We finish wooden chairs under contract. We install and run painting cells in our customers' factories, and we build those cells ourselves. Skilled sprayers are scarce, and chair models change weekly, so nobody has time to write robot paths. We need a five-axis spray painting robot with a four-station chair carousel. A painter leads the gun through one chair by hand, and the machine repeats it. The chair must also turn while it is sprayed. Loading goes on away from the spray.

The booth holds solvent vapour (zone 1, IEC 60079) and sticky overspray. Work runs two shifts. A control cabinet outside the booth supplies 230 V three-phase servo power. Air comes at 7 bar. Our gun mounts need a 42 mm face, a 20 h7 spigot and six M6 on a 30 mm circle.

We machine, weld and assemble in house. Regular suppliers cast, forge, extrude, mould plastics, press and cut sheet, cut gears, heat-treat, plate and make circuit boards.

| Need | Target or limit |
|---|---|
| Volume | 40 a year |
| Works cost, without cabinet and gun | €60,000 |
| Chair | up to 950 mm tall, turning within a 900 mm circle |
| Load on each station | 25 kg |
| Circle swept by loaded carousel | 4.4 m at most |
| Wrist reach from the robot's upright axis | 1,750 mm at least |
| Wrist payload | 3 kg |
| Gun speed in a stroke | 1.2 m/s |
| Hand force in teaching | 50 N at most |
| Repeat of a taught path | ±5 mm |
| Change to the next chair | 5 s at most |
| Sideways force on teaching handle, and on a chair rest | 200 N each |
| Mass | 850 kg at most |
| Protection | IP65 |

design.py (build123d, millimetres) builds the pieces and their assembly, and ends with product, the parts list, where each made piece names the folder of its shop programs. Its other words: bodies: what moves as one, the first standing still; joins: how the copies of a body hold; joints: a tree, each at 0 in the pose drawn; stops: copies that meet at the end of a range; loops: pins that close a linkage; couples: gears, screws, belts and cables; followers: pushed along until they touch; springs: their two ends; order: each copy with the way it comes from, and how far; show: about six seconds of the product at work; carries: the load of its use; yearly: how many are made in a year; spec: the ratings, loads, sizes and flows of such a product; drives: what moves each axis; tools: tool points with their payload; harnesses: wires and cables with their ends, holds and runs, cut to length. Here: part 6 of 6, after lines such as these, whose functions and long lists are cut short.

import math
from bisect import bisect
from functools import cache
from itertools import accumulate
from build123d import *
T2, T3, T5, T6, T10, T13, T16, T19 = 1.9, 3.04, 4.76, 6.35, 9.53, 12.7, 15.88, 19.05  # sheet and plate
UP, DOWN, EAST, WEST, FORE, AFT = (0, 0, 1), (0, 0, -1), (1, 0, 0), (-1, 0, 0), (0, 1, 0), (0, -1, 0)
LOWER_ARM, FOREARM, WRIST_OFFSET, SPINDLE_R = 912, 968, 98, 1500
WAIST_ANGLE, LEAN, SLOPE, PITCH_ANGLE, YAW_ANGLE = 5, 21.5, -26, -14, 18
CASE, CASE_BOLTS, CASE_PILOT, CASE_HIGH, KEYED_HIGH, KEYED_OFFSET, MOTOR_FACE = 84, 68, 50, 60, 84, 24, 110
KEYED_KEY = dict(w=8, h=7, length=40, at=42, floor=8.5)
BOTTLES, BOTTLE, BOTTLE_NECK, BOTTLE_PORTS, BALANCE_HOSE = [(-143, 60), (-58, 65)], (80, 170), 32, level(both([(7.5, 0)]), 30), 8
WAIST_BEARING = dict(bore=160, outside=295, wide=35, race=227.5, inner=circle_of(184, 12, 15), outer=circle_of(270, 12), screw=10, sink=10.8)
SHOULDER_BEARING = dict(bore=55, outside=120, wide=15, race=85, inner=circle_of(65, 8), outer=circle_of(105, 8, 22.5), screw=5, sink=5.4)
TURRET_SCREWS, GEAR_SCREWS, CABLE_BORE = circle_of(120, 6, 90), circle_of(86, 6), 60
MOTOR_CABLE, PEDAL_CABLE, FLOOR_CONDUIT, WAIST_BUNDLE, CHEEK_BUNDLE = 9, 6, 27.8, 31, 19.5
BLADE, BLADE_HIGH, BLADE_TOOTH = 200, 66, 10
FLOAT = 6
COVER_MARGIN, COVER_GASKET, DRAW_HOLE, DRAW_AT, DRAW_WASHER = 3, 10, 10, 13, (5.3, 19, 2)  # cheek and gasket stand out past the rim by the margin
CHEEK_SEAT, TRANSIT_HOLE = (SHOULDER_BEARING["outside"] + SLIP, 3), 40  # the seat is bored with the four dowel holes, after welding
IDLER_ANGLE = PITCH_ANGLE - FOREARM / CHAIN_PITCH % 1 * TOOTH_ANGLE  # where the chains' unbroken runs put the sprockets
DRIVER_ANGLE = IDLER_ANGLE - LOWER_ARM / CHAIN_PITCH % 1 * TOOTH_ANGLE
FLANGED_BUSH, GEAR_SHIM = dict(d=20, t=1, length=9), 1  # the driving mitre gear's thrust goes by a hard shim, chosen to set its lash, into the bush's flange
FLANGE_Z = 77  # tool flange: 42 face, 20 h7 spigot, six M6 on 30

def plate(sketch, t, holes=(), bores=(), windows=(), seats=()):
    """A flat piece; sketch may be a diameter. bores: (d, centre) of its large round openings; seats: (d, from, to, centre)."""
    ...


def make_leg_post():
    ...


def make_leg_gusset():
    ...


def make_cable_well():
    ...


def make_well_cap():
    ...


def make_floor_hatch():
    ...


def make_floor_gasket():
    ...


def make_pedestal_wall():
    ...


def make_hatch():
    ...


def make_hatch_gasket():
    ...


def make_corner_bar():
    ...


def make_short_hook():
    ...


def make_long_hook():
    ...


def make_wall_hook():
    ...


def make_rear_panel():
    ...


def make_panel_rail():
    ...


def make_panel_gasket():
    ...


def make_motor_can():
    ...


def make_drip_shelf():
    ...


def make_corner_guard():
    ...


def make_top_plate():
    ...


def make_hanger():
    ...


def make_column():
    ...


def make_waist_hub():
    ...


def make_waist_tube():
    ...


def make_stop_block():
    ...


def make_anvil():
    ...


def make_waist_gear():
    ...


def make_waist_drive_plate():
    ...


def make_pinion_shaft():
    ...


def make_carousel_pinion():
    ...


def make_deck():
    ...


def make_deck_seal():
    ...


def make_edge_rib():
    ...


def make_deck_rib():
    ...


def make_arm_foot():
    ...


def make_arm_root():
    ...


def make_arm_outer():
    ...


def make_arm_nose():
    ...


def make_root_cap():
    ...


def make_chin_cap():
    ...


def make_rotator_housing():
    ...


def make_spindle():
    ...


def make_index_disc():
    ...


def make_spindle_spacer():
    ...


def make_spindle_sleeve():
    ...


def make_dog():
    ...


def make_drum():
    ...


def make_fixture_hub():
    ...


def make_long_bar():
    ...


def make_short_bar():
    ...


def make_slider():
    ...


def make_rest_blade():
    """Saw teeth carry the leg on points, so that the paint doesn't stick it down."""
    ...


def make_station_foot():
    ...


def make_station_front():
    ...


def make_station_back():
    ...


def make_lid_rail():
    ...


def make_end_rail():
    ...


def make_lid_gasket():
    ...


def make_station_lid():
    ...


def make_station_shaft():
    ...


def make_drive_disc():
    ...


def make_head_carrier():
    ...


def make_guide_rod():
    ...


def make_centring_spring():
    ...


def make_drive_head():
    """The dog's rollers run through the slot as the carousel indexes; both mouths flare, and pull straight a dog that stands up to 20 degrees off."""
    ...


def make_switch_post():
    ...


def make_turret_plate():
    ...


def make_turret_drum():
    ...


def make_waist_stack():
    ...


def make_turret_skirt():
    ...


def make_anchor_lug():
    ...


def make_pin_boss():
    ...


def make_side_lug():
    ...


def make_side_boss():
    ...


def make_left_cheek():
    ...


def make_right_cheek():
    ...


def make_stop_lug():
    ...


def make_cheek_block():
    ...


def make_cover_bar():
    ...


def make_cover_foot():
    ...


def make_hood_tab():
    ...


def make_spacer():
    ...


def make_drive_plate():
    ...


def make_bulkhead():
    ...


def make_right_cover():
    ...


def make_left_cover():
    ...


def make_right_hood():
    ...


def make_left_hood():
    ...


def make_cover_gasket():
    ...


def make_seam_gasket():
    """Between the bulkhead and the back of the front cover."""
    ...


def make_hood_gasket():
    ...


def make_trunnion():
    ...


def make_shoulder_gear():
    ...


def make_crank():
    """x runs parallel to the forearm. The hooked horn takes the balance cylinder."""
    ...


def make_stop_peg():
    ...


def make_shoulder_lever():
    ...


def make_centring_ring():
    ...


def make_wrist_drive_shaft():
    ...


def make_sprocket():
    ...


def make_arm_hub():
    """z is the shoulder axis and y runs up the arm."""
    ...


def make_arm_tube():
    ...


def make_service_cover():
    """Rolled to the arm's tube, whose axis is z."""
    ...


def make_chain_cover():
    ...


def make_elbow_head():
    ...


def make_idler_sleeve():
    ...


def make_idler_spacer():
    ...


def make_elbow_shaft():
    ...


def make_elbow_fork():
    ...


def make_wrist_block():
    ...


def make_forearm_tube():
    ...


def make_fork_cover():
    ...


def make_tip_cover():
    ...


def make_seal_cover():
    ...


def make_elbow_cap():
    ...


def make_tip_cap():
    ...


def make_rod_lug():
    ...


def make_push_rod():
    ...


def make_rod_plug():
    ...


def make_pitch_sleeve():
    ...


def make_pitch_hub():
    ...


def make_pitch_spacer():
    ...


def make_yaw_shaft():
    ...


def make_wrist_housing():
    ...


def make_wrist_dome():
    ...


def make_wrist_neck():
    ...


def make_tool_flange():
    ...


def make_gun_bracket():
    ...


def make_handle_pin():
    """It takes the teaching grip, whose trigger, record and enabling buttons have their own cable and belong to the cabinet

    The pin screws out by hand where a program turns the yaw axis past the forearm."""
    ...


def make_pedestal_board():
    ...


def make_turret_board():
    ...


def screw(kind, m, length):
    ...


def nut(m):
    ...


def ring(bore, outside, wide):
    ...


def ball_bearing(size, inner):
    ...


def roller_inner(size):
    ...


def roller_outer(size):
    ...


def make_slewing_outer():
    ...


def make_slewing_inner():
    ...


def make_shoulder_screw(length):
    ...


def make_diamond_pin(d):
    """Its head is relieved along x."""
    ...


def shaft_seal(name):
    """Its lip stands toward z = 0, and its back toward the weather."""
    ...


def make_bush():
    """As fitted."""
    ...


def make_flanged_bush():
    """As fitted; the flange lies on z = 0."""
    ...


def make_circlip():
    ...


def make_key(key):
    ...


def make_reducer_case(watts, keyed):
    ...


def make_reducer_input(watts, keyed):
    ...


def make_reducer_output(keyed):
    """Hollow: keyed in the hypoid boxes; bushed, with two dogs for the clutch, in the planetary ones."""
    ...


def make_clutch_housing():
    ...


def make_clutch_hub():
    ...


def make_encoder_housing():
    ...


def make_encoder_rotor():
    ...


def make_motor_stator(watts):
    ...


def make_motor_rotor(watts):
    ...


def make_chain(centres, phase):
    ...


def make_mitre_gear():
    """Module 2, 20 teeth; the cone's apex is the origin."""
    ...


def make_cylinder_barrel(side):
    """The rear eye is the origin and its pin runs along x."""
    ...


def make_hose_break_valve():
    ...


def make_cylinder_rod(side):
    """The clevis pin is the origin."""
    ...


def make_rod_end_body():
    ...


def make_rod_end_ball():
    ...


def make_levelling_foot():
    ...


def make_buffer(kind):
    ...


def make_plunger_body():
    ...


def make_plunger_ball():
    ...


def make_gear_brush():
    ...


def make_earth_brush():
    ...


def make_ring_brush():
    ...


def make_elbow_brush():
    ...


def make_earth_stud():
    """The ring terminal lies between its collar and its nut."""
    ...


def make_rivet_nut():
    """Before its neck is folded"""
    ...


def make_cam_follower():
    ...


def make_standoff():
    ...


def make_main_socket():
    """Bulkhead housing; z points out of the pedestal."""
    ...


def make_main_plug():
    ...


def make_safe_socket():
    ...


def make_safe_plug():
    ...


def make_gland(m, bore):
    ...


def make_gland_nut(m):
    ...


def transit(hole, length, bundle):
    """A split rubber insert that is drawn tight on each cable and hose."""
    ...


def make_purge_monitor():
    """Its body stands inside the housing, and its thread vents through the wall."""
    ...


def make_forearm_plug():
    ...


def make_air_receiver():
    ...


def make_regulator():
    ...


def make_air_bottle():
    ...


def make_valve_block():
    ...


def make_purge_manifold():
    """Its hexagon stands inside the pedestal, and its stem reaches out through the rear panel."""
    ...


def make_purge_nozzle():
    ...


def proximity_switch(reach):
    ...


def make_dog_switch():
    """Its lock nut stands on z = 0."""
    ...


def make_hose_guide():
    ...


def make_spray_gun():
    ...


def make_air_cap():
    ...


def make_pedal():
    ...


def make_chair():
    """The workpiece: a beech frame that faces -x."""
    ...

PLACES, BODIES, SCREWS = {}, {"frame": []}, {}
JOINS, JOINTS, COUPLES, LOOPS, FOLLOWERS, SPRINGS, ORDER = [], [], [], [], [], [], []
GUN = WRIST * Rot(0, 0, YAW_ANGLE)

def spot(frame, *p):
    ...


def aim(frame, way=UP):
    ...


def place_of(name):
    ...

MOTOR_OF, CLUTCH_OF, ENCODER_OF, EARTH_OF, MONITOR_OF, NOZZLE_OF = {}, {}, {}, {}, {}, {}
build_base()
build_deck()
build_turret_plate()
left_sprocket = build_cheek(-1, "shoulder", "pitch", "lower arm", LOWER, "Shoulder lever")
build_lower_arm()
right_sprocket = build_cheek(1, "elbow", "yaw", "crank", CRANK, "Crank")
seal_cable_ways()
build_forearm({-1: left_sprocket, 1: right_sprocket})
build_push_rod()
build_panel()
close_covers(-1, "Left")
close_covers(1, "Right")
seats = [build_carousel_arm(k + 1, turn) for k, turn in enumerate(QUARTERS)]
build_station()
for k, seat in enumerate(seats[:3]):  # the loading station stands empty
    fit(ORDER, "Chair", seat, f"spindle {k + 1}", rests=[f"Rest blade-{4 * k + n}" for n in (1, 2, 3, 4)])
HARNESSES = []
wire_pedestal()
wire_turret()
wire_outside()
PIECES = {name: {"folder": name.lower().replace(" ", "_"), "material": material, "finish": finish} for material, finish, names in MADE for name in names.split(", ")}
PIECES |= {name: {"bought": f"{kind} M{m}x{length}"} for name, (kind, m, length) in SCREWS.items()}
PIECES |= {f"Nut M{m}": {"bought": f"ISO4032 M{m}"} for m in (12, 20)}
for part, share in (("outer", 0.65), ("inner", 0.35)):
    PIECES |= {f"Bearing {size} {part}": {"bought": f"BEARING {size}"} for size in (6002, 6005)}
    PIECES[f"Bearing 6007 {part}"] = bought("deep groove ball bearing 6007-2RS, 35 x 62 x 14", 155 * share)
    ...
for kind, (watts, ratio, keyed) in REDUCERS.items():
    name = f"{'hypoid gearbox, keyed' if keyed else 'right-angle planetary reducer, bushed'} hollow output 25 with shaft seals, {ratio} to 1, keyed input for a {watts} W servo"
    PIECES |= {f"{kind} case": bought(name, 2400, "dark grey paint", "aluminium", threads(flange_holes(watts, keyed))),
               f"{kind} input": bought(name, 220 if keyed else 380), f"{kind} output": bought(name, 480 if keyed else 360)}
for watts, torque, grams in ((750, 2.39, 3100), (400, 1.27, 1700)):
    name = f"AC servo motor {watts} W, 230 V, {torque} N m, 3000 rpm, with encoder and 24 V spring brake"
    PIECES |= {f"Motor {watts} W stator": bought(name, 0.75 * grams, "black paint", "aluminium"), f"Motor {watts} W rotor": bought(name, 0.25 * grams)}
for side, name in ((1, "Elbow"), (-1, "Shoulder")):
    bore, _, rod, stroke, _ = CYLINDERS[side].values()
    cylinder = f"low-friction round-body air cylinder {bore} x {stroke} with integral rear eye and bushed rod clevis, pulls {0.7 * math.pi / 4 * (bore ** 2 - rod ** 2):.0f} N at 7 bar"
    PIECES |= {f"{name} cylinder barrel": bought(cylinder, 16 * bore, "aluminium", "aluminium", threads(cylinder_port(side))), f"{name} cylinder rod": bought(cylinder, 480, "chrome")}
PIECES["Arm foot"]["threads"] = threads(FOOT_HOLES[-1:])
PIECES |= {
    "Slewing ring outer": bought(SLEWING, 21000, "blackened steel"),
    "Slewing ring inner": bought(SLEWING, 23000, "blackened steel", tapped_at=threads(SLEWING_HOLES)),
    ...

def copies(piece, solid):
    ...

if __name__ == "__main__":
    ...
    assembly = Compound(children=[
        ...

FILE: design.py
        *copies("Short hook", make_short_hook()),  # Short hook
        *copies("Long hook", make_long_hook()),  # Long hook
        *copies("Pedestal wall", make_pedestal_wall()),  # Pedestal wall
        *copies("Wall hook", make_wall_hook()),  # Wall hook
        *copies("Corner bar", make_corner_bar()),  # Corner bar
        *copies("Leg post", make_leg_post()),  # Leg post
        *copies("Leg gusset", make_leg_gusset()),  # Leg gusset
        *copies("Cable well", make_cable_well()),  # Cable well
        *copies("Well cap", make_well_cap()),  # Well cap
        *copies("Air bottle", make_air_bottle()),  # Air bottle
        *copies("Bottle nut", make_gland_nut(BOTTLE_NECK)),  # Bottle nut
        *copies("Cap screw M16x120", screw("ISO4762", 16, 120)),  # Cap screw M16x120
        *copies("Countersunk screw M12x55", screw("ISO10642", 12, 55)),  # Countersunk screw M12x55
        *copies("Standoff", make_standoff()),  # Standoff
        *copies("Pedestal board", make_pedestal_board()),  # Pedestal board
        *copies("Cap screw M3x6", screw("ISO4762", 3, 6)),  # Cap screw M3x6
        *copies("Earth stud", make_earth_stud()),  # Earth stud
        *copies("Valve block", make_valve_block()),  # Valve block
        *copies("Cap screw M5x16", screw("ISO4762", 5, 16)),  # Cap screw M5x16
        *copies("Main socket", make_main_socket()),  # Main socket
        *copies("Safe socket", make_safe_socket()),  # Safe socket
        *copies("Purge manifold", make_purge_manifold()),  # Purge manifold
        *copies("Cap screw M4x10", screw("ISO4762", 4, 10)),  # Cap screw M4x10
        *copies("Gland M32", make_gland(32, FLOOR_CONDUIT)),  # Gland M32
        *copies("Gland nut M32", make_gland_nut(32)),  # Gland nut M32
        *copies("Gland nut M25", make_gland_nut(25)),  # Gland nut M25
        *copies("Gland M16", make_gland(16, PEDAL_CABLE)),  # Gland M16
        *copies("Gland nut M16", make_gland_nut(16)),  # Gland nut M16
        *copies("Top plate", make_top_plate()),  # Top plate
        *copies("Hanger", make_hanger()),  # Hanger
        *copies("Dowel 8x32", plate(8, 32)),  # Dowel 8x32
        *copies("Countersunk screw M10x30", screw("ISO10642", 10, 30)),  # Countersunk screw M10x30
        *copies("Panel rail", make_panel_rail()),  # Panel rail
        *copies("Purge monitor", make_purge_monitor()),  # Purge monitor
        *copies("Anvil", make_anvil()),  # Anvil
        *copies("Cap screw M10x25", screw("ISO4762", 10, 25)),  # Cap screw M10x25
        *copies("Waist buffer", make_buffer("Waist buffer")),  # Waist buffer
        *copies("Home switch", proximity_switch(65)),  # Home switch
        *copies("Column", make_column()),  # Column
        *copies("Waist bearing outer", roller_outer(WAIST_BEARING)),  # Waist bearing outer
        *copies("Waist bearing inner", roller_inner(WAIST_BEARING)),  # Waist bearing inner
        *copies("Cap screw M10x90", screw("ISO4762", 10, 90)),  # Cap screw M10x90
        *copies("Waist hub", make_waist_hub()),  # Waist hub
        *copies("Stop block", make_stop_block()),  # Stop block
        *copies("Cap screw M10x45", screw("ISO4762", 10, 45)),  # Cap screw M10x45
        *copies("Countersunk screw M8x80", screw("ISO10642", 8, 80)),  # Countersunk screw M8x80
        *copies("Waist tube", make_waist_tube()),  # Waist tube
        *copies("Cap screw M10x35", screw("ISO4762", 10, 35)),  # Cap screw M10x35
        *copies("Carousel pinion", make_carousel_pinion()),  # Carousel pinion
        *copies("Carousel gearbox case", make_reducer_case(750, True)),  # Carousel gearbox case
        *copies("Carousel gearbox input", make_reducer_input(750, True)),  # Carousel gearbox input
        *copies("Carousel gearbox output", make_reducer_output(True)),  # Carousel gearbox output
        *copies("Motor 750 W stator", make_motor_stator(750)),  # Motor 750 W stator
        *copies("Motor 750 W rotor", make_motor_rotor(750)),  # Motor 750 W rotor
        *copies("Cap screw M6x16", screw("ISO4762", 6, 16)),  # Cap screw M6x16
        *copies("Cap screw M6x100", screw("ISO4762", 6, 100)),  # Cap screw M6x100
        *copies("Key 8x7x40", make_key(KEYED_KEY)),  # Key 8x7x40
        *copies("Shaft washer", ring(8.4, 32, 3)),  # Shaft washer
        *copies("Cap screw M8x16", screw("ISO4762", 8, 16)),  # Cap screw M8x16
        *copies("Waist gear", make_waist_gear()),  # Waist gear
        *copies("Cap screw M8x35", screw("ISO4762", 8, 35)),  # Cap screw M8x35
        *copies("Waist drive plate", make_waist_drive_plate()),  # Waist drive plate
        *copies("Pinion shaft", make_pinion_shaft()),  # Pinion shaft
        *copies("Main reducer case", make_reducer_case(750, False)),  # Main reducer case
        *copies("Main reducer input", make_reducer_input(750, False)),  # Main reducer input
        *copies("Main reducer output", make_reducer_output(False)),  # Main reducer output
        *copies("Clutch housing", make_clutch_housing()),  # Clutch housing
        *copies("Clutch hub", make_clutch_hub()),  # Clutch hub
        *copies("Circlip", make_circlip()),  # Circlip
        *copies("Cap screw M6x75", screw("ISO4762", 6, 75)),  # Cap screw M6x75
        *copies("Encoder housing", make_encoder_housing()),  # Encoder housing
        *copies("Encoder rotor", make_encoder_rotor()),  # Encoder rotor
        *copies("Set screw M3x6", screw("ISO4026", 3, 6)),  # Set screw M3x6
        *copies("Countersunk screw M10x35", screw("ISO10642", 10, 35)),  # Countersunk screw M10x35
        *copies("Slewing ring outer", make_slewing_outer()),  # Slewing ring outer
        *copies("Slewing ring inner", make_slewing_inner()),  # Slewing ring inner
        *copies("Bolt M12x60", screw("ISO4017", 12, 60)),  # Bolt M12x60
        *copies("Deck", make_deck()),  # Deck
        *copies("Edge rib", make_edge_rib()),  # Edge rib
        *copies("Deck rib", make_deck_rib()),  # Deck rib
        *copies("Diamond pin", make_diamond_pin(8)),  # Diamond pin
        *copies("Diamond pin 5x16", make_diamond_pin(5)),  # Diamond pin 5x16
        *copies("Deck seal", make_deck_seal()),  # Deck seal
        *copies("Cap screw M8x12", screw("ISO4762", 8, 12)),  # Cap screw M8x12
        *copies("Bolt M12x35", screw("ISO4017", 12, 35)),  # Bolt M12x35
        *copies("Ring brush", make_ring_brush()),  # Ring brush
        *copies("Gear brush", make_gear_brush()),  # Gear brush
        *copies("Turret plate", make_turret_plate()),  # Turret plate
        *copies("Turret drum", make_turret_drum()),  # Turret drum
        *copies("Turret skirt", make_turret_skirt()),  # Turret skirt
        *copies("Waist stack", make_waist_stack()),  # Waist stack
        *copies("Anchor lug", make_anchor_lug()),  # Anchor lug
        *copies("Pin boss", make_pin_boss()),  # Pin boss
        *copies("Cheek block", make_cheek_block()),  # Cheek block
        *copies("Left cheek", make_left_cheek()),  # Left cheek
        *copies("Right cheek", make_right_cheek()),  # Right cheek
        *copies("Stop lug", make_stop_lug()),  # Stop lug
        *copies("Buffer", make_buffer("Buffer")),  # Buffer
        *copies("Dowel 10x50", plate(10, 50)),  # Dowel 10x50
        *copies("Cover bar", make_cover_bar()),  # Cover bar
        *copies("Shoulder bearing outer", roller_outer(SHOULDER_BEARING)),  # Shoulder bearing outer
        *copies("Shoulder bearing inner", roller_inner(SHOULDER_BEARING)),  # Shoulder bearing inner
        *copies("Cap screw M5x20", screw("ISO4762", 5, 20)),  # Cap screw M5x20
        *copies("Trunnion", make_trunnion()),  # Trunnion
        *copies("Shoulder gear", make_shoulder_gear()),  # Shoulder gear
        *copies("Needle bearing", ring(22.03, 28, 16)),  # Needle bearing
        *copies("Shoulder lever", make_shoulder_lever()),  # Shoulder lever
        *copies("Bush", make_bush()),  # Bush
        *copies("Flanged bush", make_flanged_bush()),  # Flanged bush
        *copies("Shoulder cylinder barrel", make_cylinder_barrel(-1)),  # Shoulder cylinder barrel
        *copies("Shoulder cylinder rod", make_cylinder_rod(-1)),  # Shoulder cylinder rod
        *copies("Clevis pin", plate(12, 24)),  # Clevis pin
        *copies("Centring ring", make_centring_ring()),  # Centring ring
        *copies("Spacer", make_spacer()),  # Spacer
        *copies("Drive plate", make_drive_plate()),  # Drive plate
        *copies("Cap screw M8x50", screw("ISO4762", 8, 50)),  # Cap screw M8x50
        *copies("Purge nozzle", make_purge_nozzle()),  # Purge nozzle
        *copies("Turret board", make_turret_board()),  # Turret board
        *copies("Wrist drive shaft", make_wrist_drive_shaft()),  # Wrist drive shaft
        *copies("Wrist reducer case", make_reducer_case(400, False)),  # Wrist reducer case
        *copies("Wrist reducer input", make_reducer_input(400, False)),  # Wrist reducer input
        *copies("Wrist reducer output", make_reducer_output(False)),  # Wrist reducer output
        *copies("Motor 400 W stator", make_motor_stator(400)),  # Motor 400 W stator
        *copies("Motor 400 W rotor", make_motor_rotor(400)),  # Motor 400 W rotor
        *copies("Sprocket", make_sprocket()),  # Sprocket
        *copies("Bulkhead", make_bulkhead()),  # Bulkhead
        *copies("Side lug", make_side_lug()),  # Side lug
        *copies("Side boss", make_side_boss()),  # Side boss
        *copies("Cap screw M6x20", screw("ISO4762", 6, 20)),  # Cap screw M6x20
        *copies("Shoulder screw 12x16", make_shoulder_screw(16)),  # Shoulder screw 12x16
        *copies("Arm hub", make_arm_hub()),  # Arm hub
        *copies("Arm tube", make_arm_tube()),  # Arm tube
        *copies("Elbow head", make_elbow_head()),  # Elbow head
        *copies("Cap screw M8x120", screw("ISO4762", 8, 120)),  # Cap screw M8x120
        *copies("Crank", make_crank()),  # Crank
        *copies("Stop peg", make_stop_peg()),  # Stop peg
        *copies("Hose-break valve", make_hose_break_valve()),  # Hose-break valve
        *copies("Elbow cylinder barrel", make_cylinder_barrel(1)),  # Elbow cylinder barrel
        *copies("Elbow cylinder rod", make_cylinder_rod(1)),  # Elbow cylinder rod
        *copies("Bearing 6007 outer", ball_bearing(6007, False)),  # Bearing 6007 outer
        *copies("Bearing 6007 inner", ball_bearing(6007, True)),  # Bearing 6007 inner
        *copies("Waist transit", transit(CABLE_BORE, 20, WAIST_BUNDLE)),  # Waist transit
        *copies("Cheek transit", transit(TRANSIT_HOLE, T16, CHEEK_BUNDLE)),  # Cheek transit
        *copies("Forearm tube", make_forearm_tube()),  # Forearm tube
        *copies("Elbow fork", make_elbow_fork()),  # Elbow fork
        *copies("Wrist block", make_wrist_block()),  # Wrist block
        *copies("Rod lug", make_rod_lug()),  # Rod lug
        *copies("Bearing 6005 outer", ball_bearing(6005, False)),  # Bearing 6005 outer
        *copies("Bearing 6005 inner", ball_bearing(6005, True)),  # Bearing 6005 inner
        *copies("Pitch sleeve", make_pitch_sleeve()),  # Pitch sleeve
        *copies("Pitch spacer", make_pitch_spacer()),  # Pitch spacer
        *copies("Pitch hub", make_pitch_hub()),  # Pitch hub
        *copies("Dowel 4x10", plate(4, 10)),  # Dowel 4x10
        *copies("Yaw shaft", make_yaw_shaft()),  # Yaw shaft
        *copies("Elbow seal", shaft_seal("Elbow seal")),  # Elbow seal
        *copies("Idler sleeve", make_idler_sleeve()),  # Idler sleeve
        *copies("Bearing 6809 outer", ball_bearing(6809, False)),  # Bearing 6809 outer
        *copies("Bearing 6809 inner", ball_bearing(6809, True)),  # Bearing 6809 inner
        *copies("Elbow brush", make_elbow_brush()),  # Elbow brush
        *copies("Idler spacer", make_idler_spacer()),  # Idler spacer
        *copies("Lower chain", make_chain(LOWER_ARM, DRIVER_ANGLE - LEAN)),  # Lower chain
        *copies("Forearm chain", make_chain(FOREARM, IDLER_ANGLE - SLOPE)),  # Forearm chain
        *copies("Dowel 5x16", plate(5, 16)),  # Dowel 5x16
        *copies("Fork cover", make_fork_cover()),  # Fork cover
        *copies("Button screw M4x12", screw("ISO7380", 4, 12)),  # Button screw M4x12
        *copies("Tip cover", make_tip_cover()),  # Tip cover
        *copies("Seal cover", make_seal_cover()),  # Seal cover
        *copies("Countersunk screw M3x12", screw("ISO10642", 3, 12)),  # Countersunk screw M3x12
        *copies("Countersunk screw M3x10", screw("ISO10642", 3, 10)),  # Countersunk screw M3x10
        *copies("Tip cap", make_tip_cap()),  # Tip cap
        *copies("Elbow shaft", make_elbow_shaft()),  # Elbow shaft
        *copies("Thrust washer", ring(12.1, 24, 0.95)),  # Thrust washer
        *copies("Elbow cap", make_elbow_cap()),  # Elbow cap
        *copies("Button screw M6x16", screw("ISO7380", 6, 16)),  # Button screw M6x16
        *copies("Wrist seal", shaft_seal("Wrist seal")),  # Wrist seal
        *copies("Neck seal", shaft_seal("Neck seal")),  # Neck seal
        *copies("Wrist housing", make_wrist_housing()),  # Wrist housing
        *copies("Gear shim", ring(10.1, 24, GEAR_SHIM)),  # Gear shim
        *copies("Mitre gear", make_mitre_gear()),  # Mitre gear
        *copies("Gear washer", ring(4.3, 12, 1)),  # Gear washer
        *copies("Cap screw M4x8", screw("ISO4762", 4, 8)),  # Cap screw M4x8
        *copies("Wrist neck", make_wrist_neck()),  # Wrist neck
        *copies("Bearing 6002 outer", ball_bearing(6002, False)),  # Bearing 6002 outer
        *copies("Bearing 6002 inner", ball_bearing(6002, True)),  # Bearing 6002 inner
        *copies("Tool flange", make_tool_flange()),  # Tool flange
        *copies("Shim ring", ring(15.1, 21, 1)),  # Shim ring
        *copies("Cap screw M4x12", screw("ISO4762", 4, 12)),  # Cap screw M4x12
        *copies("Wrist dome", make_wrist_dome()),  # Wrist dome
        *copies("Cap screw M3x16", screw("ISO4762", 3, 16)),  # Cap screw M3x16
        *copies("Gun bracket", make_gun_bracket()),  # Gun bracket
        *copies("Spray gun", make_spray_gun()),  # Spray gun
        *copies("Air cap", make_air_cap()),  # Air cap
        *copies("Cap screw M5x30", screw("ISO4762", 5, 30)),  # Cap screw M5x30
        *copies("Cap screw M6x25", screw("ISO4762", 6, 25)),  # Cap screw M6x25
        *copies("Handle pin", make_handle_pin()),  # Handle pin
        *copies("Stud M8x30", screw("ROD", 8, 30)),  # Stud M8x30
        *copies("Forearm plug", make_forearm_plug()),  # Forearm plug
        *copies("Chain cover", make_chain_cover()),  # Chain cover
        *copies("Service cover", make_service_cover()),  # Service cover
        *copies("Button screw M4x8", screw("ISO7380", 4, 8)),  # Button screw M4x8
        *copies("Hose guide", make_hose_guide()),  # Hose guide
        *copies("Rivet nut", make_rivet_nut()),  # Rivet nut
        *copies("Button screw M4x16", screw("ISO7380", 4, 16)),  # Button screw M4x16
        *copies("Push rod", make_push_rod()),  # Push rod
        *copies("Rod plug", make_rod_plug()),  # Rod plug
        *copies("Nut M12", nut(12)),  # Nut M12
        *copies("Rod end body", make_rod_end_body()),  # Rod end body
        *copies("Rod end ball", make_rod_end_ball()),  # Rod end ball
        *copies("Shoulder screw 12x30", make_shoulder_screw(30)),  # Shoulder screw 12x30
        *copies("Rear panel", make_rear_panel()),  # Rear panel
        *copies("Motor can", make_motor_can()),  # Motor can
        *copies("Drip shelf", make_drip_shelf()),  # Drip shelf
        *copies("Corner guard", make_corner_guard()),  # Corner guard
        *copies("Air receiver", make_air_receiver()),  # Air receiver
        *copies("Regulator", make_regulator()),  # Regulator
        *copies("Main plug", make_main_plug()),  # Main plug
        *copies("Safe plug", make_safe_plug()),  # Safe plug
        *copies("Hatch gasket", make_hatch_gasket()),  # Hatch gasket
        *copies("Hatch", make_hatch()),  # Hatch
        *copies("Panel gasket", make_panel_gasket()),  # Panel gasket
        *copies("Floor gasket", make_floor_gasket()),  # Floor gasket
        *copies("Floor hatch", make_floor_hatch()),  # Floor hatch
        *copies("Levelling foot", make_levelling_foot()),  # Levelling foot
        *copies("Nut M20", nut(20)),  # Nut M20
        *copies("Cover gasket", make_cover_gasket()),  # Cover gasket
        *copies("Seam gasket", make_seam_gasket()),  # Seam gasket
        *copies("Left cover", make_left_cover()),  # Left cover
        *copies("Cover foot", make_cover_foot()),  # Cover foot
        *copies("Sealing washer", ring(*DRAW_WASHER)),  # Sealing washer
        *copies("Hood tab", make_hood_tab()),  # Hood tab
        *copies("Button screw M5x12", screw("ISO7380", 5, 12)),  # Button screw M5x12
        *copies("Hood gasket", make_hood_gasket()),  # Hood gasket
        *copies("Left hood", make_left_hood()),  # Left hood
        *copies("Right cover", make_right_cover()),  # Right cover
        *copies("Right hood", make_right_hood()),  # Right hood
        *copies("Arm foot", make_arm_foot()),  # Arm foot
        *copies("Arm root", make_arm_root()),  # Arm root
        *copies("Root cap", make_root_cap()),  # Root cap
        *copies("Arm outer", make_arm_outer()),  # Arm outer
        *copies("Arm nose", make_arm_nose()),  # Arm nose
        *copies("Chin cap", make_chin_cap()),  # Chin cap
        *copies("Stud M12x110", screw("ROD", 12, 110)),  # Stud M12x110
        *copies("Bolt M12x25", screw("ISO4017", 12, 25)),  # Bolt M12x25
        *copies("Rotator housing", make_rotator_housing()),  # Rotator housing
        *copies("Plunger body", make_plunger_body()),  # Plunger body
        *copies("Plunger ball", make_plunger_ball()),  # Plunger ball
        *copies("Earth brush", make_earth_brush()),  # Earth brush
        *copies("Cap screw M8x20", screw("ISO4762", 8, 20)),  # Cap screw M8x20
        *copies("Spindle sleeve", make_spindle_sleeve()),  # Spindle sleeve
        *copies("Spindle", make_spindle()),  # Spindle
        *copies("Index disc", make_index_disc()),  # Index disc
        *copies("Spindle spacer", make_spindle_spacer()),  # Spindle spacer
        *copies("Dog", make_dog()),  # Dog
        *copies("Cam follower", make_cam_follower()),  # Cam follower
        *copies("Drum", make_drum()),  # Drum
        *copies("Fixture hub", make_fixture_hub()),  # Fixture hub
        *copies("Long bar", make_long_bar()),  # Long bar
        *copies("Short bar", make_short_bar()),  # Short bar
        *copies("Slider", make_slider()),  # Slider
        *copies("Rest blade", make_rest_blade()),  # Rest blade
        *copies("Weld nut", nut(6)),  # Weld nut
        *copies("Bolt M6x12", screw("ISO4017", 6, 12)),  # Bolt M6x12
        *copies("Station foot", make_station_foot()),  # Station foot
        *copies("Station back", make_station_back()),  # Station back
        *copies("Station front", make_station_front()),  # Station front
        *copies("Lid rail", make_lid_rail()),  # Lid rail
        *copies("End rail", make_end_rail()),  # End rail
        *copies("Lid gasket", make_lid_gasket()),  # Lid gasket
        *copies("Shaft seal", ring(31.8, CASE_PILOT + 0.2, 8)),  # Shaft seal
        *copies("Station switch", proximity_switch(25)),  # Station switch
        *copies("Station lid", make_station_lid()),  # Station lid
        *copies("Station shaft", make_station_shaft()),  # Station shaft
        *copies("Drive head", make_drive_head()),  # Drive head
        *copies("Drive disc", make_drive_disc()),  # Drive disc
        *copies("Head carrier", make_head_carrier()),  # Head carrier
        *copies("Centring spring", make_centring_spring()),  # Centring spring
        *copies("Guide rod", make_guide_rod()),  # Guide rod
        *copies("Switch post", make_switch_post()),  # Switch post
        *copies("Dog switch", make_dog_switch()),  # Dog switch
        *copies("Set screw M5x8", screw("ISO4026", 5, 8)),  # Set screw M5x8
        *copies("Cap screw M8x30", screw("ISO4762", 8, 30)),  # Cap screw M8x30
        *copies("Spindle gearbox case", make_reducer_case(400, True)),  # Spindle gearbox case
        *copies("Spindle gearbox input", make_reducer_input(400, True)),  # Spindle gearbox input
        *copies("Spindle gearbox output", make_reducer_output(True)),  # Spindle gearbox output
        *copies("Cap screw M6x90", screw("ISO4762", 6, 90)),  # Cap screw M6x90
        *copies("Pedal", make_pedal()),  # Pedal
        *copies("Chair", make_chair()),  # Chair
    ])

# Rated: 2.39 N m x 40 x 66 / 18 x 0.9. Each peak is the drive's current limit, set to what its clutch, chain or mitre pair bears.
MAIN_TORQUE = dict(rated=315, peak=630, speed=120, brake=True)
# Screws are 10.9 or better and go in with medium thread-locker, but for the sliders' bolts and the handle's stud in the bracket.
# Metal-to-metal joints and through threads of the four purged housings, and the chain covers, go together with sealant.
# Cut edges that are neither chamfered on a machine nor tumbled are dressed by hand, 0.2 to 0.5, before the paint.
# To earth the turret's shells, paint and sealant are kept off the cheeks under the covers' feet, off the cover bars where the hoods
# bear on them, off the bulkheads under the heads of their M6 screws, and off the cheeks under the heads of the M10 screws that hold
# them to the turret's blocks.
# The four feet and the station are anchored to the floor; the anchors belong to the building
product = {
    "name": "Chair-painting robot on a four-arm carousel",
    "yearly": 40,
    "pieces": PIECES,
    "bodies": BODIES,
    "joins": JOINS,
    "joints": JOINTS,
    "loops": LOOPS,
    "couples": COUPLES,
    "followers": FOLLOWERS,
    "springs": SPRINGS,
    "stops": [{"joint": "float", "at": at, "between": ["Drive head-1", "Head carrier-1"]} for at in (-FLOAT, FLOAT)],
    "drives": [
        *({"joint": joint, "by": MOTOR_OF[joint], **MAIN_TORQUE} for joint in ("waist", "shoulder", "elbow")),
        {"joint": "pitch", "by": MOTOR_OF["pitch"], "rated": 31.5, "peak": 40, "speed": 540, "brake": True, "with": "elbow"},
        {"joint": "yaw", "by": MOTOR_OF["yaw"], "rated": 13.5, "peak": 20, "speed": 540, "brake": True, "with": "pitch"},  # and with the elbow
        {"joint": "carousel", "by": MOTOR_OF["carousel"], "rated": 750, "peak": 1500, "speed": 45, "brake": True},
        {"joint": "spindle shaft", "by": MOTOR_OF["spindle"], "rated": 95, "peak": 190, "speed": 180, "brake": True},
    ],
    "tools": [{"on": "Tool flange-1", "at": spot(GUN, 0, 0, FLANGE_Z), "payload_kg": 3}],
    "harnesses": HARNESSES,
    "order": ORDER,
    "carries": [{"on": [f"Fixture hub-{k}"], "newtons": 245} for k in (1, 2, 3, 4)],
    "spec": {
        "grams": 750000,
        "volts": 230,
        "ip": 65,
        "mates": [["Tool flange-1", "PCD 30"]],
        "loads": [{"on": "Handle pin-1", "newtons": 200, "way": aim(GUN, EAST), "at": spot(place_of("Handle pin-1"), 0, 0, -60)},
                  {"on": "Rest blade-13", "newtons": 200, "way": aim(place_of("Rest blade-13")), "at": spot(place_of("Rest blade-13"), 0, BLADE_HIGH - 6, 0)}],
    },
    "show": [
        {"move": {"shoulder": 2, "elbow": 24, "pitch": -12, "yaw": -25, "waist": -4}, "seconds": 1},
        {"move": {"waist": -22, "yaw": 20}, "seconds": 0.8},
        {"move": {"shoulder": 2, "elbow": 0, "pitch": 0, "waist": 12, "yaw": -50}, "seconds": 1},
        {"move": {"shoulder": -25, "elbow": 52, "pitch": -70, "waist": -5, "yaw": -18}, "seconds": 1.2},
        {"move": {"shoulder": 12, "elbow": 30, "pitch": 0, "waist": 0, "yaw": -20}, "seconds": 1},
        {"move": {"elbow": 12, "spindle shaft": -360.3}, "seconds": 2.4},
        {"move": {"spindle shaft": -360}, "seconds": 0.1},
        {"move": {"carousel": 90}, "seconds": 3},
    ],
}
